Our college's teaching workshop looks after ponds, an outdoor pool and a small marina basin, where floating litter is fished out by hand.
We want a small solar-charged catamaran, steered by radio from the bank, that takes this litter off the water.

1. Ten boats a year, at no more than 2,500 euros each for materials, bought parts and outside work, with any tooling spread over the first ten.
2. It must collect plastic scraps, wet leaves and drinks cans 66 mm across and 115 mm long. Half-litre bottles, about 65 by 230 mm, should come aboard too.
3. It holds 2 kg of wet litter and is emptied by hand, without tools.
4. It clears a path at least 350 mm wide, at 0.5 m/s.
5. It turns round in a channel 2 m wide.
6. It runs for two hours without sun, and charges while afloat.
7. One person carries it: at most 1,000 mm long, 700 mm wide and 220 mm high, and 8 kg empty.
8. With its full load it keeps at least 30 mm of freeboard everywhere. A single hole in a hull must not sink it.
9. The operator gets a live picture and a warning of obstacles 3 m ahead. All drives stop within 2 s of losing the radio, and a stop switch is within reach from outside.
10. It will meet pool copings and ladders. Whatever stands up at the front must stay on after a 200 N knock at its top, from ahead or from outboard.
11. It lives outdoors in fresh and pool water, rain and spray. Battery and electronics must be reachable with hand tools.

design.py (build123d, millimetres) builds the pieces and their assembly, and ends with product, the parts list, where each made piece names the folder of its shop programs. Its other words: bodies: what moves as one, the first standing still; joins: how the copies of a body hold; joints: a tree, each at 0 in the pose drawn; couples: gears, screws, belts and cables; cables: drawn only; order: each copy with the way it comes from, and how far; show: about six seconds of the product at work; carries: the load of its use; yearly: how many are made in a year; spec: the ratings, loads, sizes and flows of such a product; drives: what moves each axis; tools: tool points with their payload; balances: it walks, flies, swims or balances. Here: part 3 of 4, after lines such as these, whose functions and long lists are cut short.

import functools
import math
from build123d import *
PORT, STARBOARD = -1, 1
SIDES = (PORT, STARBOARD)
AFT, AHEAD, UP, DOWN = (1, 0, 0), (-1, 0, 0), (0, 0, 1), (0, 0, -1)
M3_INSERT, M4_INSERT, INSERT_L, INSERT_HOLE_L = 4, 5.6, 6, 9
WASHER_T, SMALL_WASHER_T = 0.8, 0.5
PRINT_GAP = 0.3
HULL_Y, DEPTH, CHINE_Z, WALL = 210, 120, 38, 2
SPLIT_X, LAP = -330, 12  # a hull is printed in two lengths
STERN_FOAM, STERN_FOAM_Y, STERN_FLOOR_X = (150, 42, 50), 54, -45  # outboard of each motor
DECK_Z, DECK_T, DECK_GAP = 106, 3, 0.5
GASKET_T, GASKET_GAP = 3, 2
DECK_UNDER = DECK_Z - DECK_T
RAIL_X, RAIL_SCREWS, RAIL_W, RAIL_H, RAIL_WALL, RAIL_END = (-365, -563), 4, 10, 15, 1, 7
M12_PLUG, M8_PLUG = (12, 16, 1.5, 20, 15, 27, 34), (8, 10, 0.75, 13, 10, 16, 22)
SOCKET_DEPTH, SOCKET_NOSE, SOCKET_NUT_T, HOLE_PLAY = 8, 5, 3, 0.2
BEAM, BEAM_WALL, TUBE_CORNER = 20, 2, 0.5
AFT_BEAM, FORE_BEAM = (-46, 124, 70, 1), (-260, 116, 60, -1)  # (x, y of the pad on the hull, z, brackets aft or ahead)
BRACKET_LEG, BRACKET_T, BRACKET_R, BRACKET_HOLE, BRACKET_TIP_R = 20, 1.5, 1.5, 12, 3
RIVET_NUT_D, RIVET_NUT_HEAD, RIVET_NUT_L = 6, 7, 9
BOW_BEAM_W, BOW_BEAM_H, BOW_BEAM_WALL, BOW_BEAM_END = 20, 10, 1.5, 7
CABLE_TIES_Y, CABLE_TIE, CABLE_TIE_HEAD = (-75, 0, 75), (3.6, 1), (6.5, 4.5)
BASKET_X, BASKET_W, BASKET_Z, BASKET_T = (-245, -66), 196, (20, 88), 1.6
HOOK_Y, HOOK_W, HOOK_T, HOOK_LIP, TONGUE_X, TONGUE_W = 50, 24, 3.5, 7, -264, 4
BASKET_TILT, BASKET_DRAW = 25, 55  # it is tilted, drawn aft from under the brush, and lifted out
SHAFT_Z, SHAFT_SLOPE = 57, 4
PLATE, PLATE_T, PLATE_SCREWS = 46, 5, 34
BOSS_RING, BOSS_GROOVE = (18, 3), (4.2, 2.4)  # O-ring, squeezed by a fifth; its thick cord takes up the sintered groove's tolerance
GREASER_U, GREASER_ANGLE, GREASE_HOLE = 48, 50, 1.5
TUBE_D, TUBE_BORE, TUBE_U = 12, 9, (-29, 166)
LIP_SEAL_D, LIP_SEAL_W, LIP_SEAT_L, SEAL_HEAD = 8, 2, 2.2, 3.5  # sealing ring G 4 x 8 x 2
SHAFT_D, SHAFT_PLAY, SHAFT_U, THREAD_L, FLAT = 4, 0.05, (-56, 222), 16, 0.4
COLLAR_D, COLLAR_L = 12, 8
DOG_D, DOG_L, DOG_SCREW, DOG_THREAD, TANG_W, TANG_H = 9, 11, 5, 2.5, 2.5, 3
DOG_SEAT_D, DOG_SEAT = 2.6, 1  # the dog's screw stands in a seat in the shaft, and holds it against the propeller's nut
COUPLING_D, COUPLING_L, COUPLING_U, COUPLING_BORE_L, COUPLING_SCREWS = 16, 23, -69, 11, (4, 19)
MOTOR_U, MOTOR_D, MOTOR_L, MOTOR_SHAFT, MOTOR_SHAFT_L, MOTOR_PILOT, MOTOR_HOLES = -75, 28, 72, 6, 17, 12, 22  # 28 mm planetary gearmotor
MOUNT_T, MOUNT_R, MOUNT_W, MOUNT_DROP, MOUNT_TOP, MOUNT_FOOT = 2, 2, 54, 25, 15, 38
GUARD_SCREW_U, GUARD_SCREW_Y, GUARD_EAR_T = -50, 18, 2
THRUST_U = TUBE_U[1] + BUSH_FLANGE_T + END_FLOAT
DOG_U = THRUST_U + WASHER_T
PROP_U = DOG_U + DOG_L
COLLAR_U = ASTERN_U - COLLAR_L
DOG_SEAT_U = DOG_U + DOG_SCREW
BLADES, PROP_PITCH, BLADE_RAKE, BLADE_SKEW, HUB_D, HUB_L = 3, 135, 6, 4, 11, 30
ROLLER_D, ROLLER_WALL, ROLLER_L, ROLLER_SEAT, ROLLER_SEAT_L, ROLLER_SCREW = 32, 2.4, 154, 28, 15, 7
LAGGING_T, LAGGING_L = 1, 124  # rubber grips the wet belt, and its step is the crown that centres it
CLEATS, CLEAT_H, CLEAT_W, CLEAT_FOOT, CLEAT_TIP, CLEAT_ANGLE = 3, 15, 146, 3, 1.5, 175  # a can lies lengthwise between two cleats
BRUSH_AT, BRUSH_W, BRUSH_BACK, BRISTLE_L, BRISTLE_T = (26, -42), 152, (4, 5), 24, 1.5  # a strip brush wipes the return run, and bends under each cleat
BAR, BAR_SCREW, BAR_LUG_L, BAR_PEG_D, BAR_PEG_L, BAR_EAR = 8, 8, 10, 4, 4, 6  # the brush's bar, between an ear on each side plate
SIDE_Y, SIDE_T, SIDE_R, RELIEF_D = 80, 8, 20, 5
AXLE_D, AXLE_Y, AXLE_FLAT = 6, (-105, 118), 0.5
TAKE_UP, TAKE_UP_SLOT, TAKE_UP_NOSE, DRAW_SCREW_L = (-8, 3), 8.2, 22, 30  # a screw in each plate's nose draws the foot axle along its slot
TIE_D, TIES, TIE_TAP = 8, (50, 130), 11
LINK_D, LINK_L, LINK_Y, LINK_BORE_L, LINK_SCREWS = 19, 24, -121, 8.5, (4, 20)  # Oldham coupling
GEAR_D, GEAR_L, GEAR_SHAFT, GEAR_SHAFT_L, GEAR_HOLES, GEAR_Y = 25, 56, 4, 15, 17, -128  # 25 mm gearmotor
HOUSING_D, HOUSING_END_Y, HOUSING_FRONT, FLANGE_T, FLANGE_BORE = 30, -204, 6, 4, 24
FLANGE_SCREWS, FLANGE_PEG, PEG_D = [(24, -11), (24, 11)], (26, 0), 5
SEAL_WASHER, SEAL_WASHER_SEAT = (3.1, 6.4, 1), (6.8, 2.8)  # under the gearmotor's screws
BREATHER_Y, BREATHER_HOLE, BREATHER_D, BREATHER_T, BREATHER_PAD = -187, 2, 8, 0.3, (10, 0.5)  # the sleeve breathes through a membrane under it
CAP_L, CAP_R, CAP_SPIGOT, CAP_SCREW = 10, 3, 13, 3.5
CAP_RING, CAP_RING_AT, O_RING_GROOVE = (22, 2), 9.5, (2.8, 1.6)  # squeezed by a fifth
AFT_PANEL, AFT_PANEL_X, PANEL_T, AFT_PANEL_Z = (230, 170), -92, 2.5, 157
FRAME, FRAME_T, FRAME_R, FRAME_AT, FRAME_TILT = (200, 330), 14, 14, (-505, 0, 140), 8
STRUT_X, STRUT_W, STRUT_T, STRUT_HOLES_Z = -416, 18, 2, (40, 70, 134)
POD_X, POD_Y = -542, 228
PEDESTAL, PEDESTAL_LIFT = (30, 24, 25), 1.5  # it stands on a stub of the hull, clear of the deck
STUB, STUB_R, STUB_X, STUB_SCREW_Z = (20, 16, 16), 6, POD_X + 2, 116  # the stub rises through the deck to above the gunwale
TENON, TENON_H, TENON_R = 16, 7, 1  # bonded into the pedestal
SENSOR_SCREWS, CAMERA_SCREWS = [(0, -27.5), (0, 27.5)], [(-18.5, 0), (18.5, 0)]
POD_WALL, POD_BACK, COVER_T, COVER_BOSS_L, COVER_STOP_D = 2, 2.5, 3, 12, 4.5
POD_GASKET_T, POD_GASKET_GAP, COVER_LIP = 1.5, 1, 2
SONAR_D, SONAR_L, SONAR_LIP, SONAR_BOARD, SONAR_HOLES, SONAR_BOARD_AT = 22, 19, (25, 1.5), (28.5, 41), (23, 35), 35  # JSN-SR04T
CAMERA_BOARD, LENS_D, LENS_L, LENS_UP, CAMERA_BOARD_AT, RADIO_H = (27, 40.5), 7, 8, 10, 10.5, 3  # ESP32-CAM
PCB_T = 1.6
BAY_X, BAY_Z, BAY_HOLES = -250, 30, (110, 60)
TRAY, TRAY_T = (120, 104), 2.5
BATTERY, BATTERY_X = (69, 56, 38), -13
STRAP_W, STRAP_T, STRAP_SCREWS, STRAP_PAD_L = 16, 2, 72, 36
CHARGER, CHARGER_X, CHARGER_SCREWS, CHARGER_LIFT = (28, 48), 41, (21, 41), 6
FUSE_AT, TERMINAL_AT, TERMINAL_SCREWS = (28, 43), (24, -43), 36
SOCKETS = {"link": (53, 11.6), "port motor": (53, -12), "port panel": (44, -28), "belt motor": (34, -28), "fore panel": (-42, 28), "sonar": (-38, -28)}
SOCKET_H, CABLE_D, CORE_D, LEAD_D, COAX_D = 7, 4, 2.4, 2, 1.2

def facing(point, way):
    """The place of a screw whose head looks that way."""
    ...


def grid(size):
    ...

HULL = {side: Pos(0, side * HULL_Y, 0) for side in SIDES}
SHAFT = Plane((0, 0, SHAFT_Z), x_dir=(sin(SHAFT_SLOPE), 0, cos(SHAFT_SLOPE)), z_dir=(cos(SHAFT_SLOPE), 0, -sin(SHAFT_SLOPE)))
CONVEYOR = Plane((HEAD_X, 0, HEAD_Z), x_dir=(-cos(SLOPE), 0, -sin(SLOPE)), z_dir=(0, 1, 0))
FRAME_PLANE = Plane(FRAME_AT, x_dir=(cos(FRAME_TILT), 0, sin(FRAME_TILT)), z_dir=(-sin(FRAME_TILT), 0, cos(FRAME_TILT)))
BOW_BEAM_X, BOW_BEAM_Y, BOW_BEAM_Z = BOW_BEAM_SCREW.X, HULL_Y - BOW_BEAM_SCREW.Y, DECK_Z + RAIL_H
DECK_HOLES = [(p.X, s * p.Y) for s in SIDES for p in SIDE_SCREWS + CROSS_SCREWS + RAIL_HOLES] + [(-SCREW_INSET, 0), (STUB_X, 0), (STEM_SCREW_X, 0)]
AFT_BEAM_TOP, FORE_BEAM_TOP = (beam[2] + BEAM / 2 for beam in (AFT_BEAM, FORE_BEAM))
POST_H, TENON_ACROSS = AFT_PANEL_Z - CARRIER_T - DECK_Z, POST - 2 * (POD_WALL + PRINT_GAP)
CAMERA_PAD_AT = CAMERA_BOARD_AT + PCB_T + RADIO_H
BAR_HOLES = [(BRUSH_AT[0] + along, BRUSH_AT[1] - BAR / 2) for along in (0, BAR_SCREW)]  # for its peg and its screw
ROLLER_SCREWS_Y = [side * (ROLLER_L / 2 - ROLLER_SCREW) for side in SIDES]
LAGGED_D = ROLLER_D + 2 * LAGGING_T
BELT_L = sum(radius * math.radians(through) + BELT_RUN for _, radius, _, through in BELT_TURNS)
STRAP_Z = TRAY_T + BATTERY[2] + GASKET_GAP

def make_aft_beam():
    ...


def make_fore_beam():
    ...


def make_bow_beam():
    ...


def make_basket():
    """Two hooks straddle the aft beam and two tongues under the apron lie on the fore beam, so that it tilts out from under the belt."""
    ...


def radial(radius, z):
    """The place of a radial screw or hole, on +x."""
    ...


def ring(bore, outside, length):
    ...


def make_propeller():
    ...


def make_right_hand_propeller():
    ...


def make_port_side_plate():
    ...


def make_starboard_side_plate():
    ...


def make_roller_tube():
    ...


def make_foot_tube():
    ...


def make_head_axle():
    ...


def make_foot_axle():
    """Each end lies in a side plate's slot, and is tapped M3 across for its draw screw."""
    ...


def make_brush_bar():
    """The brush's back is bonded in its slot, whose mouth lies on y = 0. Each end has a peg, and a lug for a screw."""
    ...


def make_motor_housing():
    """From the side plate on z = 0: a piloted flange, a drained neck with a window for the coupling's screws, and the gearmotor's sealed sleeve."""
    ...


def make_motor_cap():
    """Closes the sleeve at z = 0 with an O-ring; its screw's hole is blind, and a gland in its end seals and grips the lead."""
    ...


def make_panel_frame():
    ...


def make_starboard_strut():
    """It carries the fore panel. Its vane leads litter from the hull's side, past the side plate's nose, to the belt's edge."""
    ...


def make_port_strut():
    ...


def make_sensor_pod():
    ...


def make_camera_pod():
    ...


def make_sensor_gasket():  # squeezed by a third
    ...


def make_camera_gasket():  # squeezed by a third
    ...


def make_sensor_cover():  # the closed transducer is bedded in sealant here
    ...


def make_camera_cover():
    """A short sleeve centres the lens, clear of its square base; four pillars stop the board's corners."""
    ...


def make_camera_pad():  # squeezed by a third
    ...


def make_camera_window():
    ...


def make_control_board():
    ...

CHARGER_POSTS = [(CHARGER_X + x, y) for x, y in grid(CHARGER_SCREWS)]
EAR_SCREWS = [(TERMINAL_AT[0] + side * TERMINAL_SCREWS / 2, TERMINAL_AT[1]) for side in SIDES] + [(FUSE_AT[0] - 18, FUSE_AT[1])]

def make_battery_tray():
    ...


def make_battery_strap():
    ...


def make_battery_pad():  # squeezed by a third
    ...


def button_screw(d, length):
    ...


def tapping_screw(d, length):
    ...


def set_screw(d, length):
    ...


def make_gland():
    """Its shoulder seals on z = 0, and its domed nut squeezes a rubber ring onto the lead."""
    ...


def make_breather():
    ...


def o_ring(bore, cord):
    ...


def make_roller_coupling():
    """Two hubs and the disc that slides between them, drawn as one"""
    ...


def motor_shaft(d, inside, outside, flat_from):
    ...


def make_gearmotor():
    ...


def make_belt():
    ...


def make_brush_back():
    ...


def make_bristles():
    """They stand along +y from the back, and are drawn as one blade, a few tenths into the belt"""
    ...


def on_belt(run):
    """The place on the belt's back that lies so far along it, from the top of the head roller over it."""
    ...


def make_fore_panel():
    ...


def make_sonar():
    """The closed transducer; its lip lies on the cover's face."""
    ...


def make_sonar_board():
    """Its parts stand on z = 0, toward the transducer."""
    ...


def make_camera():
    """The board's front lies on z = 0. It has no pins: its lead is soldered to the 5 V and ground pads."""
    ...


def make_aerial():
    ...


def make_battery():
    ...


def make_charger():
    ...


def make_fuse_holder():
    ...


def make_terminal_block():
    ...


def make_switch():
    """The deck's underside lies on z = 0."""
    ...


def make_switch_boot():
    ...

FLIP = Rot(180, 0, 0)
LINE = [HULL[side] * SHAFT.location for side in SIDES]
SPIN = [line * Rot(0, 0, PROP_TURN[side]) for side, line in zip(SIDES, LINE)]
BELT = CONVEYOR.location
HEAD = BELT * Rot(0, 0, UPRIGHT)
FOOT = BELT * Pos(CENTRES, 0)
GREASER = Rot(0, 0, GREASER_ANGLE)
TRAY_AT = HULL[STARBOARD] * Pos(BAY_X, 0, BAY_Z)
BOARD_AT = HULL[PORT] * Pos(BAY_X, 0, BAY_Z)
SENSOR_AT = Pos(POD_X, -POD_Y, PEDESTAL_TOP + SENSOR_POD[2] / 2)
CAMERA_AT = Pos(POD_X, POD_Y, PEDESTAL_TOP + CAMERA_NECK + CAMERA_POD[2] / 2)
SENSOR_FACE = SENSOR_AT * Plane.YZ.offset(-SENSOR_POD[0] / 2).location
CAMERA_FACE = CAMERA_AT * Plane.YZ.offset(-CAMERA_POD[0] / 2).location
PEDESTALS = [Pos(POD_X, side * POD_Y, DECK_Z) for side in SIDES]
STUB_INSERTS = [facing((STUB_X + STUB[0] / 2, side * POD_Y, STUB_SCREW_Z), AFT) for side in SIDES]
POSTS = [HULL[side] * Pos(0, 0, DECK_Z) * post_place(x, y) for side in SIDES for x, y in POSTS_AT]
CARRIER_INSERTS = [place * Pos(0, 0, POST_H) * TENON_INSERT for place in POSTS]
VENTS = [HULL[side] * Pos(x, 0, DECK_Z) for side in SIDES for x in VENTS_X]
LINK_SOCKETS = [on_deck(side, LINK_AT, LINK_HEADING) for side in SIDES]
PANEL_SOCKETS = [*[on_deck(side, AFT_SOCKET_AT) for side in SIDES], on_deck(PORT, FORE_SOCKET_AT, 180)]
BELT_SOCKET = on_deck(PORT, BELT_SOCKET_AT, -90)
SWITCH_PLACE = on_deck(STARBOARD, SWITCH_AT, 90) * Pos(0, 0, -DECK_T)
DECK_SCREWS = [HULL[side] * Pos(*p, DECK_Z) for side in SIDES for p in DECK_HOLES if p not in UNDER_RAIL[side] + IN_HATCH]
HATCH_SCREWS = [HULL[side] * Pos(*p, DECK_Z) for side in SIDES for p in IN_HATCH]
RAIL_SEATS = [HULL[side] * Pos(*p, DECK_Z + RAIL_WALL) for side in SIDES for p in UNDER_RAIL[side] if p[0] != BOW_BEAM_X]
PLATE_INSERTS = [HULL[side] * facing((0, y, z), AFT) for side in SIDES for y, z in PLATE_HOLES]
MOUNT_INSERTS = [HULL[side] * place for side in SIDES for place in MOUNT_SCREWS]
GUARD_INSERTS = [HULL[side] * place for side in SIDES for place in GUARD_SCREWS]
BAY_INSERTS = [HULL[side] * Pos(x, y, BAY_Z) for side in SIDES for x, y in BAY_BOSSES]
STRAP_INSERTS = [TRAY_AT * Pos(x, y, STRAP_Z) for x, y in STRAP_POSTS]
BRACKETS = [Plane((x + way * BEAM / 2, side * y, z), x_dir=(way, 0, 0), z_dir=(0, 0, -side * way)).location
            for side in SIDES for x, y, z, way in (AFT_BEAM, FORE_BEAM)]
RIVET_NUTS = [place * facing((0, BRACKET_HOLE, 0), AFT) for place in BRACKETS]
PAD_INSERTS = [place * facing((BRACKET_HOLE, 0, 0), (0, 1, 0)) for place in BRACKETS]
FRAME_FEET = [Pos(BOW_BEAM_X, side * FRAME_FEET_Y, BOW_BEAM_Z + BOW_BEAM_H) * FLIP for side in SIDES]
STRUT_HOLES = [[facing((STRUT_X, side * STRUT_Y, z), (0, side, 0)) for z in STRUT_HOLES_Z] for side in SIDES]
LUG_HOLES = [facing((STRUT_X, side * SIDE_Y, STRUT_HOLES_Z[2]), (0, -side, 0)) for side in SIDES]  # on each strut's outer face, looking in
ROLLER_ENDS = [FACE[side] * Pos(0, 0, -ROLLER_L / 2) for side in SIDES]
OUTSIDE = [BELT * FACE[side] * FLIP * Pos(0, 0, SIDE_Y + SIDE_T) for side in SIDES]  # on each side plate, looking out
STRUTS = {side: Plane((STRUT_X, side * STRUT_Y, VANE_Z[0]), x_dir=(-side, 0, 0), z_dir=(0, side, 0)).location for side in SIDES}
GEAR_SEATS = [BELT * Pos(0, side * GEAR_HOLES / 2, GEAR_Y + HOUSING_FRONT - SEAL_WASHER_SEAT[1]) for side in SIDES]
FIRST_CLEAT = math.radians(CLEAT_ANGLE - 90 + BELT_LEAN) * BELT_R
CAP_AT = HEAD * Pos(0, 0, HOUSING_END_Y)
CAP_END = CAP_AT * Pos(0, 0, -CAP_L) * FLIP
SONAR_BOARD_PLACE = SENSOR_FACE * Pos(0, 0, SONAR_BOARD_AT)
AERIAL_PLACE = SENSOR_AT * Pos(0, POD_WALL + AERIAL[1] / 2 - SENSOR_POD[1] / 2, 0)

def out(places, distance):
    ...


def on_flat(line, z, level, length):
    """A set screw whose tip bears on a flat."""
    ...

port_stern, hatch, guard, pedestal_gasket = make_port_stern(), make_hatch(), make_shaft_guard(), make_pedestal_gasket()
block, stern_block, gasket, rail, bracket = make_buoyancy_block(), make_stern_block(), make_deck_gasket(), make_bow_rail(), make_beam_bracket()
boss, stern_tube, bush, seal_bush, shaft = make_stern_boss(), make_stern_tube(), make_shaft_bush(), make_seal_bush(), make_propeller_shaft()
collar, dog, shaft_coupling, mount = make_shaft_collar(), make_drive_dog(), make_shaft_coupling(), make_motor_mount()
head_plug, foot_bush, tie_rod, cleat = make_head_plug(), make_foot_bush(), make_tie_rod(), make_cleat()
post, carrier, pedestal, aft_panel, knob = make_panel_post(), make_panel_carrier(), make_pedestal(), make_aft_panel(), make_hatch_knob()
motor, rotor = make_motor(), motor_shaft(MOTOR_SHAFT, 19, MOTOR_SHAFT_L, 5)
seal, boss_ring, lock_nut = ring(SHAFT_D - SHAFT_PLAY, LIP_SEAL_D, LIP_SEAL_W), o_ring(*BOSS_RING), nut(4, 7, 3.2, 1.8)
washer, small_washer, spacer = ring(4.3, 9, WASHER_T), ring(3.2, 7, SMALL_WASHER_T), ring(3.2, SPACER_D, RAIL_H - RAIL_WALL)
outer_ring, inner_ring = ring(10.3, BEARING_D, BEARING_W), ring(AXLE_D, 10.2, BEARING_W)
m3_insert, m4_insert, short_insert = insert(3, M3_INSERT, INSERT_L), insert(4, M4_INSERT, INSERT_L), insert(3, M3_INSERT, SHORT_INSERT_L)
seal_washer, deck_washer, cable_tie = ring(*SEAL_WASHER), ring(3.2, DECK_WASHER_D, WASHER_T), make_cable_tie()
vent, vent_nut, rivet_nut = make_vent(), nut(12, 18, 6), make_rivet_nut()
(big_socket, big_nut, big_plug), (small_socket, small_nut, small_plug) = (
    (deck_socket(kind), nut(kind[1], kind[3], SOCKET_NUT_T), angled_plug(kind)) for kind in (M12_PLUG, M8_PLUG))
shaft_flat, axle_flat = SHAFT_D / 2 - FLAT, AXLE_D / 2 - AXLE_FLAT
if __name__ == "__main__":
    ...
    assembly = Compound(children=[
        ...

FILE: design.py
        *[place * button_screw(3, 10) for place in RAIL_SEATS],  # Rail screw
        *[Pos(BOW_BEAM_X, side * BOW_BEAM_Y, DECK_Z + RAIL_WALL) * spacer for side in SIDES],  # Rail spacer

        Pos(AFT_BEAM[0], 0, AFT_BEAM[2]) * make_aft_beam(),  # Aft beam-1
        Pos(FORE_BEAM[0], 0, FORE_BEAM[2]) * make_fore_beam(),  # Fore beam-1
        Pos(BOW_BEAM_X, 0, BOW_BEAM_Z + BOW_BEAM_H / 2) * make_bow_beam(),  # Bow beam-1
        *[Pos(BOW_BEAM_X, side * BOW_BEAM_Y, BOW_BEAM_Z + BOW_BEAM_WALL) * button_screw(3, 25) for side in SIDES],  # Bow beam screw
        *[place * bracket for place in BRACKETS],  # Beam bracket
        *[place * m4_insert for place in PAD_INSERTS],  # Pad insert
        *[place * button_screw(4, 8) for place in out(PAD_INSERTS, BRACKET_T)],  # Pad screw
        *[place * rivet_nut for place in RIVET_NUTS],  # Rivet nut
        *[place * button_screw(4, 12) for place in out(RIVET_NUTS, BRACKET_T)],  # Beam screw
        *[Pos(AFT_BEAM[0], y, AFT_BEAM[2]) * Rot(90, 0, 0) * cable_tie for y in CABLE_TIES_Y],  # Cable tie
        Pos(sum(BASKET_X) / 2, 0, BASKET_Z[0]) * make_basket(),  # Basket-1

        *[line * boss for line in LINE],  # Stern boss
        *[HULL[side] * facing((BOSS_GROOVE[1] / 2, 0, SHAFT_Z), AFT) * boss_ring for side in SIDES],  # Boss O-ring
        *[place * m3_insert for place in PLATE_INSERTS],  # Transom insert
        *[place * button_screw(3, 12) for place in out(PLATE_INSERTS, PLATE_T)],  # Boss screw
        *[line * GREASER * radial(TUBE_D / 2 + 5, GREASER_U) * short_insert for line in LINE],  # Greaser insert
        *[on_flat(line * GREASER, GREASER_U, TUBE_D / 2, 6) * set_screw(3, 6) for line in LINE],  # Greaser screw
        *[line * GREASER * stern_tube for line in LINE],  # Stern tube
        *[place * FLIP * bush for place in out(LINE, TUBE_U[1])],  # Shaft bush
        *[place * seal_bush for place in out(LINE, TUBE_U[0])],  # Seal bush
        *[place * seal for place in out(LINE, TUBE_U[0] - SEAL_HEAD + LIP_SEAT_L - LIP_SEAL_W)],  # Lip seal
        *[line * shaft for line in SPIN],  # Propeller shaft
        *[place * washer for place in out(LINE, THRUST_U)],  # Thrust washer
        *[place * collar for place in out(SPIN, COLLAR_U)],  # Shaft collar
        *[on_flat(line, COLLAR_U + COLLAR_L / 2, shaft_flat, 4) * set_screw(3, 4) for line in SPIN],  # Collar screw
        *[place * dog for place in out(SPIN, DOG_U)],  # Drive dog
        *[on_flat(line, DOG_SEAT_U, SHAFT_D / 2 - DOG_SEAT, 4) * set_screw(DOG_THREAD, 4) for line in SPIN],  # Dog screw
        SPIN[0] * Pos(0, 0, PROP_U) * make_right_hand_propeller(),  # Right-hand propeller-1
        SPIN[1] * Pos(0, 0, PROP_U) * make_propeller(),  # Propeller-1

        *[place * lock_nut for place in out(SPIN, PROP_U + HUB_L)],  # Propeller nut
        *[place * shaft_coupling for place in out(SPIN, COUPLING_U)],  # Shaft coupling
        *[on_flat(line, COUPLING_U + z, level, 5) * set_screw(3, 5) for line in SPIN
          for z, level in zip(COUPLING_SCREWS, (MOTOR_SHAFT / 2 - FLAT, shaft_flat))],  # Coupling screw
        *[place * motor for place in out(LINE, MOTOR_U)],  # Drive motor
        *[place * rotor for place in out(SPIN, MOTOR_U)],  # Drive rotor
        *[place * mount for place in out(LINE, MOTOR_U)],  # Motor mount
        *[line * Pos(0, side * MOTOR_HOLES / 2, MOTOR_U + MOUNT_T) * button_screw(3, 6) for line in LINE for side in SIDES],  # Motor screw
        *[place * m3_insert for place in MOUNT_INSERTS],  # Bed insert
        *[place * button_screw(3, 8) for place in out(MOUNT_INSERTS, MOUNT_T)],  # Mount screw
        *[line * guard for line in LINE],  # Shaft guard
        *[place * m3_insert for place in GUARD_INSERTS],  # Guard insert
        *[place * button_screw(3, 8) for place in out(GUARD_INSERTS, GUARD_EAR_T)],  # Guard screw

        BELT * Pos(0, 0, -SIDE_Y) * make_port_side_plate(),  # Port side plate-1
        BELT * FLIP * Pos(0, 0, -SIDE_Y) * make_starboard_side_plate(),  # Starboard side plate-1
        *[Pos(FORE_BEAM[0], side * (SIDE_Y + SIDE_T / 2), FORE_BEAM_TOP - BEAM_WALL) * FLIP * button_screw(4, 12) for side in SIDES],  # Leg screw
        *[BELT * Pos(s, 0) * tie_rod for s in TIES],  # Tie rod
        *[place * Pos(s, 0) * button_screw(4, 16) for place in OUTSIDE for s in TIES],  # Tie screw
        *[place * outer_ring for place in out(OUTSIDE, -SIDE_T)],  # Bearing outer ring
        *[place * inner_ring for place in out(OUTSIDE, -SIDE_T)],  # Bearing inner ring
        HEAD * make_head_axle(),  # Head axle-1
        HEAD * make_roller_tube(),  # Roller tube-1
        HEAD * Pos(0, 0, -LAGGING_L / 2) * ring(ROLLER_D, LAGGED_D, LAGGING_L),  # Roller lagging-1
        FOOT * make_foot_tube(),  # Foot tube-1
        *[HEAD * end * head_plug for end in ROLLER_ENDS],  # Head plug
        *[on_flat(HEAD, y, axle_flat, 12) * set_screw(4, 12) for y in ROLLER_SCREWS_Y],  # Roller screw
        FOOT * make_foot_axle(),  # Foot axle-1
        *[FOOT * end * foot_bush for end in ROLLER_ENDS],  # Foot bush
        *[FOOT * radial(TAKE_UP_NOSE, side * (SIDE_Y + SIDE_T / 2)) * button_screw(3, DRAW_SCREW_L) for side in SIDES],  # Take-up screw
        BELT * make_belt(),  # Belt-1
        *[BELT * on_belt(FIRST_CLEAT + k * BELT_L / CLEATS) * cleat for k in range(CLEATS)],  # Cleat
        BELT * Pos(BRUSH_AT) * make_brush_bar(),  # Brush bar-1
        BELT * Pos(BRUSH_AT) * make_brush_back(),  # Brush back-1
        BELT * Pos(BRUSH_AT) * make_bristles(),  # Brush bristles-1
        *[BELT * facing((*BAR_HOLES[1], side * (SIDE_Y + SIDE_T)), (0, 0, side)) * tapping_screw(2.9, 16) for side in SIDES],  # Brush bar screw
        HEAD * Pos(0, 0, LINK_Y) * make_roller_coupling(),  # Roller coupling-1
        *[on_flat(HEAD, LINK_Y + z, level, 6) * set_screw(4, 6) for z, level in zip(LINK_SCREWS, (GEAR_SHAFT / 2 - FLAT, axle_flat))],  # Link screw
        BELT * Pos(0, 0, GEAR_Y) * make_gearmotor(),  # Gearmotor-1
        HEAD * Pos(0, 0, GEAR_Y) * motor_shaft(GEAR_SHAFT, 19, GEAR_SHAFT_L, LINK_Y - GEAR_Y),  # Gearmotor shaft-1
        BELT * Pos(0, 0, GEAR_Y + HOUSING_FRONT - LIP_SEAL_W) * seal,  # Gearmotor seal-1
        *[place * seal_washer for place in GEAR_SEATS],  # Gearmotor sealing washer
        *[place * button_screw(3, 8) for place in out(GEAR_SEATS, SEAL_WASHER[2])],  # Gearmotor screw
        BELT * Pos(0, 0, -SIDE_Y - SIDE_T) * make_motor_housing(),  # Motor housing-1
        *[OUTSIDE[0] * Pos(x, y, FLANGE_T) * button_screw(4, 12) for x, y in FLANGE_SCREWS],  # Housing screw
        CAP_AT * make_motor_cap(),  # Motor cap-1
        CAP_AT * Pos(0, 0, CAP_RING_AT) * o_ring(*CAP_RING),  # Cap O-ring-1
        CAP_AT * radial(HOUSING_D / 2, CAP_SCREW) * tapping_screw(2.2, 6.5),  # Cap screw-1
        CAP_END * make_gland(),  # Cable gland-1
        HEAD * Rot(0, 0, 180) * radial(HOUSING_D / 2 + BREATHER_PAD[1], BREATHER_Y) * make_breather(),  # Breather membrane-1

        *[place * post for place in POSTS],  # Panel post
        *[place * FLIP * m4_insert for place in POSTS],  # Post insert
        *[place * FLIP * washer for place in out(POSTS, -DECK_T)],  # Post sealing washer
        *[place * FLIP * button_screw(4, 10) for place in out(POSTS, -DECK_T - WASHER_T)],  # Post screw
        *[HULL[side] * Pos(0, 0, DECK_Z + POST_H) * carrier for side in SIDES],  # Panel carrier
        *[place * m3_insert for place in CARRIER_INSERTS],  # Carrier insert
        *[place * button_screw(3, 8) for place in out(CARRIER_INSERTS, POD_WALL + PRINT_GAP)],  # Carrier screw
        *[HULL[side] * Pos(AFT_PANEL_X, 0, AFT_PANEL_Z) * aft_panel for side in SIDES],  # Aft panel
        FRAME_PLANE.location * make_panel_frame(),  # Panel frame-1
        FRAME_PLANE.location * Pos(0, 0, FRAME_T / 2 - PANEL_T - 1) * make_fore_panel(),  # Fore panel-1
        *[place * m3_insert for place in FRAME_FEET],  # Frame insert
        *[place * button_screw(3, 8) for place in out(FRAME_FEET, BOW_BEAM_WALL)],  # Frame screw
        STRUTS[PORT] * make_port_strut(),  # Port strut-1
        STRUTS[STARBOARD] * make_starboard_strut(),  # Starboard strut-1
        *[place * FLIP * button_screw(4, 10) for holes in STRUT_HOLES for place in holes[:2]],  # Strut screw
        *[place * m4_insert for place in LUG_HOLES],  # Lug insert
        *[place * button_screw(4, 8) for place in out(LUG_HOLES, STRUT_T)],  # Lug screw

        *[place * pedestal for place in PEDESTALS],  # Pedestal
        *[place * pedestal_gasket for place in out(PEDESTALS, PEDESTAL[2] - TENON_H - GASKET_T)],  # Pedestal gasket
        *[place * short_insert for place in STUB_INSERTS],  # Stub insert
        *[place * button_screw(3, 8) for place in out(STUB_INSERTS, POD_X + PEDESTAL[0] / 2 - STUB_X - STUB[0] / 2)],  # Pedestal screw
        SENSOR_AT * make_sensor_pod(),  # Sensor pod-1
        SENSOR_FACE * make_sensor_cover(),  # Sensor cover-1
        SENSOR_FACE * Pos(0, 0, COVER_T - (POD_GASKET_T - POD_GASKET_GAP) / 2) * make_sensor_gasket(),  # Sensor gasket-1
        SENSOR_FACE * make_sonar(),  # Distance sensor-1
        SONAR_BOARD_PLACE * make_sonar_board(),  # Sensor board-1
        *[SONAR_BOARD_PLACE * Pos(p) * FLIP * tapping_screw(2.2, 6.5) for p in grid(SONAR_HOLES)],  # Sensor board screw
        AERIAL_PLACE * make_aerial(),  # Aerial-1
        CAMERA_AT * make_camera_pod(),  # Camera pod-1
        CAMERA_FACE * make_camera_cover(),  # Camera cover-1
        CAMERA_FACE * Pos(0, 0, COVER_T - (POD_GASKET_T - POD_GASKET_GAP) / 2) * make_camera_gasket(),  # Camera gasket-1
        CAMERA_FACE * Pos(0, LENS_UP) * make_camera_window(),  # Camera window-1
        CAMERA_FACE * Pos(0, 0, CAMERA_BOARD_AT) * make_camera(),  # Camera-1
        CAMERA_FACE * Pos(0, 0, CAMERA_PAD_AT - (GASKET_T - GASKET_GAP) / 2) * make_camera_pad(),  # Camera pad-1
        *[face * Pos(p) * FLIP * tapping_screw(2.2, 9.5) for face, screws in ((SENSOR_FACE, SENSOR_SCREWS), (CAMERA_FACE, CAMERA_SCREWS)) for p in screws],  # Cover screw

        *[place * m3_insert for place in BAY_INSERTS],  # Bay insert
        BOARD_AT * make_control_board(),  # Control board-1
        *[place * button_screw(3, 8) for place in out(BAY_INSERTS[:4], PCB_T) + out(BAY_INSERTS[4:], TRAY_T)],  # Bay screw
        TRAY_AT * make_battery_tray(),  # Battery tray-1
        TRAY_AT * Pos(BATTERY_X, 0, TRAY_T) * make_battery(),  # Battery-1
        TRAY_AT * Pos(BATTERY_X, 0, STRAP_Z - (GASKET_T + GASKET_GAP) / 2) * make_battery_pad(),  # Battery pad-1
        TRAY_AT * Pos(BATTERY_X, 0, STRAP_Z) * make_battery_strap(),  # Battery strap-1
        *[place * m3_insert for place in STRAP_INSERTS],  # Strap insert
        *[place * button_screw(3, 8) for place in out(STRAP_INSERTS, STRAP_T)],  # Strap screw
        TRAY_AT * Pos(CHARGER_X, 0, TRAY_T + CHARGER_LIFT) * make_charger(),  # Solar charger-1
        *[TRAY_AT * Pos(x, y, TRAY_T + CHARGER_LIFT + PCB_T) * tapping_screw(2.2, 6.5) for x, y in CHARGER_POSTS],  # Charger screw
        TRAY_AT * Pos(*FUSE_AT, TRAY_T) * make_fuse_holder(),  # Fuse holder-1
        TRAY_AT * Pos(*TERMINAL_AT, TRAY_T) * make_terminal_block(),  # Terminal block-1
        *[TRAY_AT * Pos(x, y, TRAY_T + 2) * tapping_screw(2.9, 9.5) for x, y in EAR_SCREWS],  # Tray screw
        SWITCH_PLACE * make_switch(),  # Main switch-1
        SWITCH_PLACE * Pos(0, 0, DECK_T) * make_switch_boot(),  # Switch boot-1
        *[place * vent for place in VENTS],  # Vent plug
        *[place * FLIP * vent_nut for place in out(VENTS, -DECK_T)],  # Vent nut
        *[place * big_socket for place in LINK_SOCKETS],  # Link socket
        *[place * big_nut for place in LINK_SOCKETS],  # Link socket nut
        *[place * big_plug for place in LINK_SOCKETS],  # Link plug
        *[place * small_socket for place in PANEL_SOCKETS],  # Panel socket
        *[place * small_plug for place in PANEL_SOCKETS],  # Panel plug
        BELT_SOCKET * small_socket,  # Belt socket-1
        BELT_SOCKET * small_plug,  # Belt plug-1
        *[place * small_nut for place in [*PANEL_SOCKETS, BELT_SOCKET]],  # Socket nut
    ])


# ---------------------------------------------------------------- the product

BLUE, BLACK, BLACK_PAINT, SMOKE, YELLOW = "#7fb9e6 paint", "black plastic", "black paint", "#54382c plastic", "#fad203 plastic"


def made(name, material, finish, **more):
    return {name: {"folder": name.lower().replace(" ", "_").replace("-", "_"), "material": material, "finish": finish, **more}}


def standard(size, *names, **more):
    return {name: {"bought": size, **more} for name in names}


def stainless(size, *names, finish="stainless steel"):
    return standard(size, *names, material="stainless steel 316", finish=finish)


def blackened(size, *names):
    return stainless(size, *names, finish="black oxide stainless steel")


def thread(d, pitch, start, end, male=False):
    return {"male": male, "d": d, "pitch": pitch, "from": list(start), "to": list(end)}


def face_threads(spacing):
    return [thread(3, 0.5, (0, side * spacing / 2, 0), (0, side * spacing / 2, -6)) for side in SIDES]


def connector(kind, size, socket, plug, grams):
    """A sealed deck socket and the angled plug that is screwed into it, whose contacts and coupling nut are brass under a black moulding."""
    coupling, barrel, pitch, *_ = kind
    top = (0, 0, SOCKET_NOSE)
    return {**standard(f"rear-mounted socket {size}, IP67, with O-ring and leads", socket, material="brass", finish="nickel brass", grams=grams,
                       threads=[thread(barrel, pitch, (0, 0, -DECK_T), top, True), thread(coupling, 1, top, (0, 0, -2))]),
            **standard(f"angled plug {size}, IP67", plug, material="brass", finish=BLACK, grams=grams, threads=[thread(coupling, 1, top, (0, 0, -1), True)])}


def flat_nut(kind, name, grams):
    _, d, pitch, *_ = kind
    return standard(f"flat nut M{d} x {pitch}", name, material="brass", finish="nickel brass", grams=grams, threads=[thread(d, pitch, (0, 0, 0), (0, 0, SOCKET_NUT_T))])


def some(name, *numbers):
    return [f"{name}-{n}" for n in numbers]


def share(name, count, hull):
    """The copies in the first or second hull, which has count of them."""
    return some(name, *range((hull - 1) * count + 1, hull * count + 1))


def put(copies, way=None, travel=20):
    copies = [copies] if isinstance(copies, str) else copies
    return {"put": copies, "from": list(way), "travel": travel} if way else {"put": copies}


MOTOR = "planetary DC gear motor 28 mm, RS-395 with 5.2:1, 12 V 9 W 1000 rpm"
GEARMOTOR = "DC gear motor 25 mm 12 V 3 W 30 rpm, 200:1, with a 15 mm shaft"
CLEATED_BELT = "endless matt PU conveyor belt 153 x 463 x 1 with three thin HF-welded cleats 15 high"
STRIP_BRUSH = "nylon strip brush 152 long, with bristles 0.25 x 24 fused into a back 4 x 5"
MAIN_SWITCH = "sealed toggle switch, one pole, 12 V 15 A, with boot"
SONAR = "waterproof ultrasonic distance sensor JSN-SR04T 5 V 30 mA, range 4 m"

PIECES = {
    **made("Port stern", "PA12", BLUE), **made("Starboard stern", "PA12", BLUE), **made("Port bow", "PA12", BLUE), **made("Starboard bow", "PA12", BLUE),
    **made("Buoyancy block", "foam", "white foam"), **made("Stern block", "foam", "white foam"), **made("Deck gasket", "foam", "black foam"),
    **made("Port foredeck", "acrylic", SMOKE), **made("Starboard foredeck", "acrylic", SMOKE), **made("Hatch", "acrylic", SMOKE),
    **made("Port afterdeck", "acrylic", SMOKE), **made("Starboard afterdeck", "acrylic", SMOKE), **made("Hatch knob", "PA12", BLACK),
    **made("Bow rail", "aluminium 6063-T6", BLUE), **made("Bow beam", "aluminium 6063-T6", BLACK_PAINT),
    **made("Aft beam", "aluminium 6063-T6", BLACK_PAINT), **made("Fore beam", "aluminium 6063-T6", BLACK_PAINT),
    **made("Beam bracket", "stainless steel 304", "stainless steel"), **made("Basket", "PA12", BLACK),
    **made("Stern boss", "PA12", BLACK_PAINT), **made("Stern tube", "brass C360", BLACK_PAINT),
    **made("Shaft bush", "phosphor bronze", "bronze"), **made("Seal bush", "phosphor bronze", "bronze"),
    **made("Propeller shaft", "stainless steel 316", "stainless steel"), **made("Shaft collar", "brass C360", "brass"),
    **made("Drive dog", "stainless steel 303", "stainless steel"), **made("Motor mount", "aluminium 5052-H32", "aluminium"),
    **made("Propeller", "PA12", YELLOW), **made("Right-hand propeller", "PA12", YELLOW), **made("Shaft guard", "PA12", "grey plastic"),
    **made("Port side plate", "acetal (POM)", BLACK), **made("Starboard side plate", "acetal (POM)", BLACK),
    **made("Tie rod", "aluminium 6061-T6", "aluminium"), **made("Head axle", "stainless steel 316", "stainless steel"),
    **made("Foot axle", "stainless steel 316", "stainless steel"), **made("Roller tube", "PVC", "white plastic"), **made("Foot tube", "PVC", "white plastic"),
    **made("Head plug", "PVC", BLACK), **made("Foot bush", "acetal (POM)", BLACK),
    **made("Motor housing", "PA12", BLACK_PAINT), **made("Motor cap", "acetal (POM)", BLACK), **made("Brush bar", "PA12", BLACK),
    **made("Panel post", "PA12", BLACK), **made("Panel carrier", "PA12", BLACK), **made("Panel frame", "PA12", BLACK),
    **made("Port strut", "aluminium 5052-H32", BLACK_PAINT), **made("Starboard strut", "aluminium 5052-H32", BLACK_PAINT),
    **made("Pedestal", "PA12", BLACK), **made("Sensor pod", "PA12", "white plastic"), **made("Sensor cover", "PA12", "white plastic"),
    **made("Camera pod", "PA12", BLACK), **made("Camera cover", "PA12", BLACK), **made("Camera window", "acrylic", "clear"),
    **made("Sensor gasket", "foam", "white foam"), **made("Camera gasket", "foam", "black foam"), **made("Camera pad", "foam", "black foam"),
    **made("Pedestal gasket", "foam", "black foam"),
    **made("Control board", "FR4", "green"), **made("Battery tray", "PA12", "grey plastic"),
    **made("Battery strap", "aluminium 5052-H32", "aluminium"), **made("Battery pad", "foam", "black foam"),

    **standard(MOTOR, "Drive motor", material="steel", finish="zinc steel", grams=170, threads=face_threads(MOTOR_HOLES)),
    **standard(MOTOR, "Drive rotor", material="steel", finish="steel", grams=8),
    **standard(GEARMOTOR, "Gearmotor", material="steel", finish="zinc steel", grams=95, threads=face_threads(GEAR_HOLES)),
    **standard(GEARMOTOR, "Gearmotor shaft", material="steel", finish="steel", grams=3),
    **standard(CLEATED_BELT, "Belt", material="TPU", finish="#f0eff4 plastic", grams=85),
    **standard(CLEATED_BELT, "Cleat", material="TPU", finish="#55555f plastic", grams=6),
    **standard(STRIP_BRUSH, "Brush back", material="PA6", finish=BLACK, grams=3.5),
    **standard(STRIP_BRUSH, "Brush bristles", material="PA6", finish=BLACK, grams=2.5, flexible=True),
    **standard("self-adhesive rubber roller lagging 1 x 124", "Roller lagging", material="rubber NBR", finish="black rubber", grams=15),
    **standard("Oldham coupling 4 x 6, 19 across, 24 long, 1.7 N m", "Roller coupling", material="aluminium 7075-T6", finish="aluminium", grams=13,
               threads=[thread(4, 0.7, (LINK_D / 2, 0, z), (AXLE_D / 2, 0, z)) for z in LINK_SCREWS]),
    # The bearings are S626-2RS, with two rubber seals, drawn as two rings
    **standard("BEARING 626", "Bearing outer ring", "Bearing inner ring", material="stainless steel 420", finish="stainless steel"),
    **standard("helical beam coupling 6 x 4, 16 across, 23 long", "Shaft coupling", material="aluminium 7075-T6", finish="aluminium", grams=10,
               threads=[thread(3, 0.5, (COUPLING_D / 2, 0, z), (bore / 2, 0, z)) for z, bore in zip(COUPLING_SCREWS, (MOTOR_SHAFT, SHAFT_D))]),
    **standard("shaft lip seal NBR 4 x 8 x 2", "Lip seal", "Gearmotor seal", material="rubber NBR", finish="black rubber", grams=0.2),
    **standard("ORING 18x3", "Boss O-ring", material="rubber NBR", finish="black rubber"),
    **standard("ORING 22x2", "Cap O-ring", material="rubber NBR", finish="black rubber"),
    **standard("membrane vent plug M12 x 1.5", "Vent plug", material="PA6", finish=BLACK, grams=2.5, threads=[thread(12, 1.5, (0, 0, 0), (0, 0, -10), True)]),
    **standard("round spacer 3.2 x 6 x 14", "Rail spacer", material="aluminium 6061-T6", finish="aluminium", grams=0.8),
    **standard("solar laminate 18 V 5 W, 230 x 170, with blocking diode", "Aft panel", material="PET", finish="#8c6253 plastic", grams=135),
    **standard("solar laminate 18 V 7 W, 290 x 166, with blocking diode", "Fore panel", material="PET", finish="#8f7864 plastic", grams=168),
    **standard("lithium battery pack 3S2P 18650, 11.1 V 7 Ah, with protection board and thermistor", "Battery", material="PVC", finish="blue plastic", grams=290),
    **standard("MPPT solar charger module CN3722, 18 V to 12.6 V 2 A", "Solar charger", material="FR4", finish="blue plastic", grams=18),
    **standard("sealed blade fuse holder with 7.5 A fuse", "Fuse holder", material="PA6", finish=BLACK, grams=12),
    **standard("spring terminal block, six ways, 15 A", "Terminal block", material="PA6", finish="orange plastic", grams=10),
    **standard(MAIN_SWITCH, "Main switch", material="PA6", finish=BLACK, grams=26, threads=[thread(12, 0.75, (0, 0, 0), (0, 0, 11), True)]),
    **standard(MAIN_SWITCH, "Switch boot", material="brass", finish="black rubber", grams=5, threads=[thread(12, 0.75, (0, 0, 0), (0, 0, 4))]),
    **standard(SONAR, "Distance sensor", material="ABS", finish=BLACK, grams=14),
    **standard(SONAR, "Sensor board", material="FR4", finish="blue plastic", grams=8),
    **standard("self-adhesive flexible aerial 2.4 GHz 40 x 10, with coaxial lead and U.FL plug", "Aerial", material="PET", finish=BLACK, grams=1),
    **standard("Wi-Fi camera module ESP32-CAM 5 V 1 W, without pin headers", "Camera", material="FR4", finish=BLACK, grams=9),
    **connector(M12_PLUG, "M12 M-coded, six poles, 8 A", "Link socket", "Link plug", 20), **flat_nut(M12_PLUG, "Link socket nut", 3.5),
    **connector(M8_PLUG, "M8 A-coded, three poles, 3 A", "Panel socket", "Panel plug", 6), **flat_nut(M8_PLUG, "Socket nut", 1.7),
    **connector(M8_PLUG, "M8 B-coded, five poles, 3 A", "Belt socket", "Belt plug", 6),
    **standard("split cable entry seal 28 for a 2 mm wall, four holes", "Bulkhead seal", material="rubber EPDM", finish="black rubber", grams=4),
    **standard("GLAND M10", "Cable gland", material="PA6", finish=BLACK),  # IP68, with its sealing ring, for leads of 3 to 6
    **standard("self-adhesive vent membrane on a polyester backing, 8 across, IP67", "Breather membrane", material="PET", finish=BLACK, grams=0.02),
    **standard("bonded sealing washer M3, 3.1 x 6.4 x 1, with NBR lip", "Gearmotor sealing washer", material="stainless steel 316", finish="stainless steel", grams=0.15),
    **standard("cable tie 3.6 x 140", "Cable tie", material="PA6", finish=BLACK, grams=0.5),
    **standard("ISO4035 M12x1.5", "Vent nut", material="PA6", finish=BLACK),
    **standard("NYLON M4", "Thrust washer", "Post sealing washer"), **standard("NYLON M3", "Knob sealing washer"),
    # The decks' screws are set to 0.15 N m, which these washers spread to 5 MPa on the acrylic
    **standard("self-retaining nylon washer M3, 9 x 0.8", "Deck washer", "Hatch washer", material="PA6", finish=BLACK, grams=0.05),
    **standard("blind rivet nut M4, small countersunk head", "Rivet nut", material="stainless steel 316", finish="stainless steel", grams=1.2,
               threads=[thread(4, 0.7, (0, 0, 0), (0, 0, -RIVET_NUT_L))]),
    **standard("INSERT M3x6", "Deck insert", "Transom insert", "Bed insert", "Guard insert", "Bay insert", "Strap insert", "Frame insert", "Carrier insert"),
    **standard("INSERT M3x4", "Greaser insert", "Stub insert"),
    **standard("knurled brass heat-set insert M4 x 6, for a hole of 5.6", "Pad insert", "Post insert", "Lug insert", material="brass", finish="brass", grams=0.7,
               threads=[thread(4, 0.7, (0, 0, 0), (0, 0, -INSERT_L))]),
    **blackened("ISO7380 M3x8", "Carrier screw", "Pedestal screw"), **blackened("ISO7380 M3x10", "Deck screw", "Hatch screw"), **blackened("ISO7380 M3x12", "Boss screw"),
    **stainless("ISO7380 M3x6", "Motor screw"), **stainless("ISO7380 M3x8", "Mount screw", "Guard screw", "Bay screw", "Strap screw", "Frame screw", "Gearmotor screw"),
    **stainless("ISO7380 M3x10", "Rail screw"), **stainless("ISO7380 M3x25", "Bow beam screw"), **stainless("ISO7380 M4x8", "Pad screw", "Lug screw"),
    **stainless("ISO7380 M4x10", "Post screw", "Strut screw"), **stainless("ISO7380 M4x12", "Housing screw", "Beam screw", "Leg screw"),
    **stainless("ISO7380 M4x16", "Tie screw"), **stainless("ISO7380 M3x30", "Take-up screw"), **stainless("ISO10511 M4", "Propeller nut"),
    **stainless("ISO4026 M2.5x4", "Dog screw"), **stainless("ISO4026 M3x4", "Collar screw"), **stainless("ISO4026 M3x5", "Coupling screw"),
    **stainless("ISO4026 M3x6", "Greaser screw"), **stainless("ISO4026 M4x6", "Link screw"), **stainless("ISO4026 M4x12", "Roller screw"),
    **stainless("TAPPING 2.2x6.5", "Charger screw", "Cap screw", "Sensor board screw"), **stainless("TAPPING 2.2x9.5", "Cover screw"),
    **stainless("TAPPING 2.9x9.5", "Tray screw", "Knob screw"), **stainless("TAPPING 2.9x16", "Brush bar screw"),
}

STERN = {1: "Port stern-1", 2: "Starboard stern-1"}
BOW = {1: "Port bow-1", 2: "Starboard bow-1"}
FOREDECK = {1: "Port foredeck-1", 2: "Starboard foredeck-1"}
PROPELLER = {1: "Right-hand propeller-1", 2: "Propeller-1"}
POD = {1: "Sensor pod-1", 2: "Camera pod-1"}
AFTERDECK = {1: "Port afterdeck-1", 2: "Starboard afterdeck-1"}
ASTERN, FORWARD, ABOVE = tuple(SHAFT.z_dir), tuple(-SHAFT.z_dir), tuple(SHAFT.x_dir)
TO_PORT, TO_STARBOARD = (0, -1, 0), (0, 1, 0)
GREASER_WAY = tuple((SHAFT.location * GREASER).x_axis.direction)


def deck_inserts(hull, in_bow):
    return some("Deck insert", *[(hull - 1) * len(DECK_HOLES) + k + 1 for k, p in enumerate(DECK_HOLES) if (p[0] < SPLIT_X) == in_bow])


def turning(n):
    """What turns with a propeller."""
    single = ("Drive rotor", "Shaft coupling", "Propeller shaft", "Shaft collar", "Collar screw", "Thrust washer", "Drive dog", "Dog screw", "Propeller nut")
    return [PROPELLER[n]] + [f"{name}-{n}" for name in single] + share("Coupling screw", 2, n)


def hull_joins(n):
    counts = {"Transom insert": 4, "Bed insert": 4, "Guard insert": 2, "Bay insert": 4, "Pad insert": 2}
    in_stern = deck_inserts(n, False) + [copy for name, count in counts.items() for copy in share(name, count, n)]
    return [
        # The inserts are knurled, and are melted into the nylon with a hot tip as they are pressed
        *[[copy, STERN[n], "press"] for copy in in_stern], *[[copy, BOW[n], "press"] for copy in deck_inserts(n, True) + [f"Stub insert-{n}"]],
        *[[a, b, "press"] for a, b in zip(share("Post insert", 4, n), share("Panel post", 4, n))], [f"Greaser insert-{n}", f"Stern boss-{n}", "press"],
        [f"Frame insert-{n}", "Panel frame-1", "press"], [f"Lug insert-{n}", "Panel frame-1", "press"], [f"Strap insert-{n}", "Battery tray-1", "press"],

        [BOW[n], STERN[n], "glue"], [f"Buoyancy block-{n}", BOW[n], "glue"], [f"Stern tube-{n}", f"Stern boss-{n}", "glue"],
        [f"Shaft bush-{n}", f"Stern tube-{n}", "glue"], [f"Seal bush-{n}", f"Stern tube-{n}", "glue"], [f"Lip seal-{n}", f"Seal bush-{n}", "press"],
        [f"Aft panel-{n}", f"Panel carrier-{n}", "glue"], *[[copy, f"Panel carrier-{n}", "press"] for copy in share("Carrier insert", 4, n)],
        *[[copy, beam, "crimp"] for copy, beam in zip(share("Rivet nut", 2, n), ("Aft beam-1", "Fore beam-1"))],
        [f"Stern block-{n}", STERN[n], "glue"], [f"Bulkhead seal-{n}", STERN[n], "snap"],
        [f"Pedestal-{n}", POD[n], "glue"], [f"Pedestal gasket-{n}", POD[n], "glue"],
        [f"Head plug-{n}", "Roller tube-1", "glue"], [f"Foot bush-{n}", "Foot tube-1", "press"],
        [f"Bearing inner ring-{n}", "Head axle-1", "press"],  # a push fit, so that a side plate comes off by hand to change the belt
    ]


def hull_steps(n):
    """The groups of one hull, and the hull with its shaft line."""
    one, radially = lambda name: f"{name}-{n}", tuple(SPIN[n - 1].x_axis.direction)
    return [
        {"group": f"bow {n}", "steps": [put(BOW[n]), put(deck_inserts(n, True), UP), put(one("Stub insert"), AFT), put(one("Buoyancy block"), AFT, 230)]},
        {"group": f"stern gear {n}", "steps": [
            put(one("Stern tube")), put(one("Stern boss"), ASTERN, 190), put(one("Seal bush"), FORWARD), put(one("Lip seal"), FORWARD),
            put(one("Shaft bush"), ASTERN), put(one("Greaser insert"), GREASER_WAY), put(one("Greaser screw"), GREASER_WAY), put(one("Boss O-ring"), FORWARD, 60)]},
        {"group": f"shaft {n}", "steps": [
            put(one("Propeller shaft")), put(one("Drive dog"), ASTERN, 70), put(one("Dog screw"), radially), put(PROPELLER[n], ASTERN, 60),
            put(one("Propeller nut"), ASTERN), put(one("Thrust washer"), FORWARD, 250)]},
        {"group": f"motor {n}", "steps": [
            put(one("Motor mount")), put([one("Drive motor"), one("Drive rotor")], FORWARD, 60), put(share("Motor screw", 2, n), ASTERN),
            put(one("Shaft coupling"), ASTERN), put(share("Coupling screw", 2, n)[0], radially)]},
        {"group": f"hull {n}", "steps": [
            put(STERN[n]), put(deck_inserts(n, False), UP), put(share("Transom insert", 4, n), AFT),
            put(share("Bed insert", 4, n) + share("Guard insert", 2, n), ABOVE, 100),
            put(share("Bay insert", 4, n), UP, 100), put(share("Pad insert", 2, n), TO_STARBOARD if n == 1 else TO_PORT), put(f"@bow {n}", AHEAD, 30),
            {"put": [one("Stern block")], "path": [[0.5, 0, 0], [0, -SIDES[n - 1] * STERN_FOAM_Y, 0], [0, 0, 8], [0, 0, 100]]}, put(one("Bulkhead seal"), AHEAD),
            put(f"@stern gear {n}", ASTERN, 60), put(share("Boss screw", 4, n), AFT), put(f"@shaft {n}", ASTERN, 250),
            {"put": [one("Shaft collar")], "path": [list(SHAFT.z_dir * -24), [0, 0, 80]]}, put(one("Collar screw"), radially, 70),
            {"put": [f"@motor {n}"], "path": [list(SHAFT.z_dir * -11), [0, 0, 11], [13, 0, 0], [0, 0, 100]]},
            put(share("Mount screw", 4, n), ABOVE, 100), put(share("Coupling screw", 2, n)[1], radially, 70),
            put(one("Shaft guard"), ABOVE, 100), put(share("Guard screw", 2, n), ABOVE, 100)]},
    ]

def deck_steps(n, fittings):
    """The decks of one hull, with the fittings that only its foredeck has, and its aft panel."""
    one = lambda name: f"{name}-{n}"
    (aft_vent, fore_vent), (aft_nut, fore_nut) = share("Vent plug", 2, n), share("Vent nut", 2, n)
    return [
        {"group": f"foredeck {n}", "steps": [put(FOREDECK[n]), put(fore_vent, UP), put(fore_nut, DOWN), *fittings]},
        {"group": f"afterdeck {n}", "steps": [
            put(AFTERDECK[n]), put([one("Link socket"), one("Panel socket")], DOWN), put([one("Link socket nut"), one("Socket nut"), aft_vent], UP), put(aft_nut, DOWN),
            *[put(f"@post {k}", UP) for k in range(4 * n - 3, 4 * n + 1)], put(share("Post sealing washer", 4, n), DOWN), put(share("Post screw", 4, n), DOWN)]},
        {"group": f"hatch {n}", "steps": [put(one("Hatch")), put(one("Hatch knob"), UP), put(one("Knob sealing washer"), DOWN), put(one("Knob screw"), DOWN)]},
        {"group": f"aft panel {n}", "steps": [
            put(one("Panel carrier")), put(share("Carrier insert", 4, n)[::2], TO_PORT), put(share("Carrier insert", 4, n)[1::2], TO_STARBOARD), put(one("Aft panel"), UP)]},
    ]


def side_steps(n, name, inward):
    """A side plate with its bearing and its strut."""
    return {"group": f"side {n}", "steps": [
        put(f"{name} side plate-1"), put([f"Bearing outer ring-{n}", f"Bearing inner ring-{n}"], inward), put(f"{name} strut-1", inward),
        put(share("Strut screw", 2, n), inward)]}


# Set screws, and the screws of motors and conveyor, go in with a removable threadlocker that is safe on plastics, which no join names
ORDER = [
    *hull_steps(1), *hull_steps(2),
    *[{"group": f"post {k}", "steps": [put(f"Panel post-{k}"), put(f"Post insert-{k}", DOWN)]} for k in range(1, len(POSTS) + 1)],
    *deck_steps(1, [put(["Panel socket-3", "Belt socket-1"], DOWN), put(some("Socket nut", 3, 4), UP)]),
    *deck_steps(2, [put("Main switch-1", DOWN, 40), put("Switch boot-1", UP, 40)]),
    {"group": "tray", "steps": [
        put("Battery tray-1"), put(some("Strap insert", 1, 2), UP), put("Solar charger-1", UP, 50), put(some("Charger screw", 1, 2, 3, 4), UP, 50),
        put(["Fuse holder-1", "Terminal block-1"], UP, 50), put(some("Tray screw", 1, 2, 3), UP, 50)]},
    {"group": "strap", "steps": [put("Battery strap-1"), put("Battery pad-1", DOWN)]},
    {"group": "head roller", "steps": [
        put("Roller tube-1"), {"put": ["Roller lagging-1"], "in_place": "wound"}, put("Head plug-1", TO_PORT), put("Head plug-2", TO_STARBOARD),
        put("Head axle-1", TO_STARBOARD, 200), put(some("Roller screw", 1, 2), UP)]},
    {"group": "foot roller", "steps": [put("Foot tube-1"), put("Foot bush-1", TO_PORT), put("Foot bush-2", TO_STARBOARD), put("Foot axle-1", TO_STARBOARD, 180)]},
    side_steps(1, "Port", TO_STARBOARD), side_steps(2, "Starboard", TO_PORT),
    {"group": "motor cap", "steps": [put("Motor cap-1"), put("Cap O-ring-1", TO_STARBOARD), put("Cable gland-1", TO_PORT)]},
    {"group": "brush", "steps": [put("Brush bar-1"), put(["Brush back-1", "Brush bristles-1"], tuple(CONVEYOR.y_dir))]},
    {"group": "belt drive", "steps": [
        put("Motor housing-1"), put("Breather membrane-1", DOWN), put(["Gearmotor-1", "Gearmotor shaft-1"], TO_PORT, 110),
        put(some("Gearmotor sealing washer", 1, 2), TO_STARBOARD, 50), put(some("Gearmotor screw", 1, 2), TO_STARBOARD, 50),
        put("Gearmotor seal-1", TO_STARBOARD, 50), put("Roller coupling-1", TO_STARBOARD, 50), put("Link screw-1", UP), put("@motor cap", TO_PORT), put("Cap screw-1", UP)]},
    {"group": "conveyor", "steps": [
        put("@side 2"), put(some("Tie rod", 1, 2), TO_PORT), put(some("Tie screw", 3, 4), TO_STARBOARD), put("@head roller", TO_PORT, 50), put("@foot roller", TO_PORT),
        # The belt goes on slack, over the rollers' flanges, with the foot axle at the head of its slots
        put(["Belt-1", *some("Cleat", *range(1, CLEATS + 1))], TO_PORT, 200),
        {"put": ["@brush"], "path": [[0, -2 * BAR_PEG_L, 0], list(CONVEYOR.y_dir * -BRISTLE_L)]}, put("Brush bar screw-2", TO_STARBOARD),
        put("@side 1", TO_PORT, 40), put([*some("Tie screw", 1, 2), "Brush bar screw-1"], TO_PORT),
        put(some("Take-up screw", 1, 2), tuple(CONVEYOR.x_dir), 30),
        put("@belt drive", TO_PORT, 30), put("Link screw-2", UP), put(some("Housing screw", 1, 2), TO_PORT)]},
    {"group": "fore panel", "steps": [
        put("Panel frame-1"), put(some("Frame insert", 1, 2), DOWN), put("Lug insert-1", TO_STARBOARD, 90), put("Lug insert-2", TO_PORT, 90),
        put("Fore panel-1", tuple(FRAME_PLANE.z_dir))]},
    {"group": "sensor cover", "steps": [put("Sensor cover-1"), put("Distance sensor-1", AHEAD, 30), put("Sensor gasket-1", AFT)]},
    {"group": "sensor pod", "steps": [
        put("Sensor pod-1"), put("Pedestal-1", DOWN), put("Pedestal gasket-1", DOWN, 30), put(["Sensor board-1", "Aerial-1"], AHEAD, 40),
        put(some("Sensor board screw", 1, 2, 3, 4), AHEAD, 40), put("@sensor cover", AHEAD), put(some("Cover screw", 1, 2), AHEAD)]},
    {"group": "camera cover", "steps": [put("Camera cover-1"), put("Camera window-1", AHEAD), put("Camera gasket-1", AFT)]},
    {"group": "camera pod", "steps": [
        put("Camera pod-1"), put("Pedestal-2", DOWN), put("Pedestal gasket-2", DOWN, 30), put("Camera pad-1", AHEAD), put("Camera-1", AHEAD),
        put("@camera cover", AHEAD), put(some("Cover screw", 3, 4), AHEAD)]},

    put("@hull 1"), put(["Aft beam-1", "Fore beam-1"], TO_STARBOARD, 30), put("@hull 2", TO_STARBOARD, 30),
    put(some("Rivet nut", 1, 3), AFT), put(some("Rivet nut", 2, 4), AHEAD),
    *[put(f"Beam bracket-{k}", (0.7 * way, -0.7 * side, 0)) for k, (side, way) in enumerate(((s, w) for s in SIDES for w in (1, -1)), 1)],
    put(some("Pad screw", 1, 2), TO_STARBOARD), put(some("Pad screw", 3, 4), TO_PORT), put(some("Beam screw", 1, 3), AFT), put(some("Beam screw", 2, 4), AHEAD),
    put(some("Deck gasket", 1, 2), UP, 30), *[put(f"@{name} {n}", UP, 50) for name in ("foredeck", "afterdeck") for n in (1, 2)],
    *[put(some(name, *range(1, len(DECK_SCREWS) + 1)), UP) for name in ("Deck washer", "Deck screw")],
    put(some("Bow rail", 1, 2), UP), put(some("Rail screw", *range(1, len(RAIL_SEATS) + 1)), UP, 30), put(some("Rail spacer", 1, 2), UP),
    put(["Control board-1", "@tray"], UP, 100), put(some("Bay screw", *range(1, 9)), UP, 100),
    # The conveyor comes down ahead of its place, where the vanes pass between the bows, and is slid aft onto the fore beam.
    {"put": ["@conveyor"], "path": [[0, 0, 3], [-70, 0, 0], [0, 0, 170]]}, put(some("Leg screw", 1, 2), DOWN, 40),
    put("Bow beam-1", UP), put(some("Bow beam screw", 1, 2), UP, 40),
    put("@fore panel", UP, 50), put(some("Frame screw", 1, 2), DOWN), put("Lug screw-1", TO_STARBOARD), put("Lug screw-2", TO_PORT),
    # Each pod comes closed, with its leads hanging from it. They are pushed down the stub, run in the duct to the open bay, and are plugged in there.
    put("@sensor pod", UP, 30), put("@camera pod", UP, 30), put(some("Pedestal screw", 1, 2), AFT),
    put([*some("Link plug", 1, 2), *some("Panel plug", 1, 2, 3), "Belt plug-1"], UP, 30), {"put": some("Cable tie", 1, 2, 3), "in_place": "tied"},
    # What follows comes out again in use, with all else in place. With the aft panels off, a straight driver reaches every screw of hatches and afterdecks.
    put("Battery-1", UP, 100), put("@strap", UP, 60), put(some("Strap screw", 1, 2), UP, 60),
    *[{"put": [f"@hatch {n}"], "path": [[0, 0, DEPTH - DECK_UNDER + 4], [0, side * HULL_Y, 0]]} for n, side in enumerate(SIDES, 1)],
    *[put(some(name, *range(1, len(HATCH_SCREWS) + 1)), UP) for name in ("Hatch washer", "Hatch screw")],
    put("@aft panel 1", UP, 30), put("@aft panel 2", UP, 30), put(some("Carrier screw", 1, 3, 5, 7), TO_PORT), put(some("Carrier screw", 2, 4, 6, 8), TO_STARBOARD),
    {"put": ["Basket-1"], "turn": {"at": [TONGUE_X, 0, FORE_BEAM_TOP], "axis": list(TO_PORT), "angle": BASKET_TILT}, "path": [[BASKET_DRAW, 0, 0], [0, 0, 150]]},
]


def lead(d, colour, *points):
    """A cable along straight runs, bent at each corner to a little over three diameters."""
    points, radius = [Vector(p) for p in points], 3.05 * d
    ways = [(b - a).normalized() for a, b in zip(points, points[1:])]
    through = [(points[0], ways[0])]
    for corner, before, after in zip(points[1:], ways, ways[1:]):
        back = radius * math.tan(math.radians(before.get_angle(after)) / 2)
        through += [(corner - before * back, before), (corner + after * back, after)]
    through.append((points[-1], ways[-1]))
    return {"d": d, "finish": f"{colour} rubber", "through": [["boat", list(p), list(way)] for p, way in through]}


def drop(x, y, top, bottom):
    """The last two points of a lead that comes down on a terminal."""
    return [(x, y, top), (x, y, bottom)]


def socket(name, top, dx=0):
    x, y = SOCKETS[name]
    return drop(BAY_X + x + dx, y - HULL_Y, top, BAY_Z + PCB_T + SOCKET_H)


def at(place, x=0, y=0, z=0):
    return tuple((place * Pos(x, y, z)).position)


def outlet(place, kind, run):
    """The first two points of a cable that leaves an angled plug."""
    return [at(place, kind[-1] + x, 0, kind[-2]) for x in (0, run)]


def pigtail(place, z):
    """The first two points of the leads under a deck socket."""
    x, y, top = at(place, z=-DECK_T - SOCKET_DEPTH)
    return [(x, y, top), (x, y, z)]


def in_hull(side, *points):
    """Points as (x, inboard of the hull's middle, z)."""
    return [(x, side * (HULL_Y - y), z) for x, y, z in points]
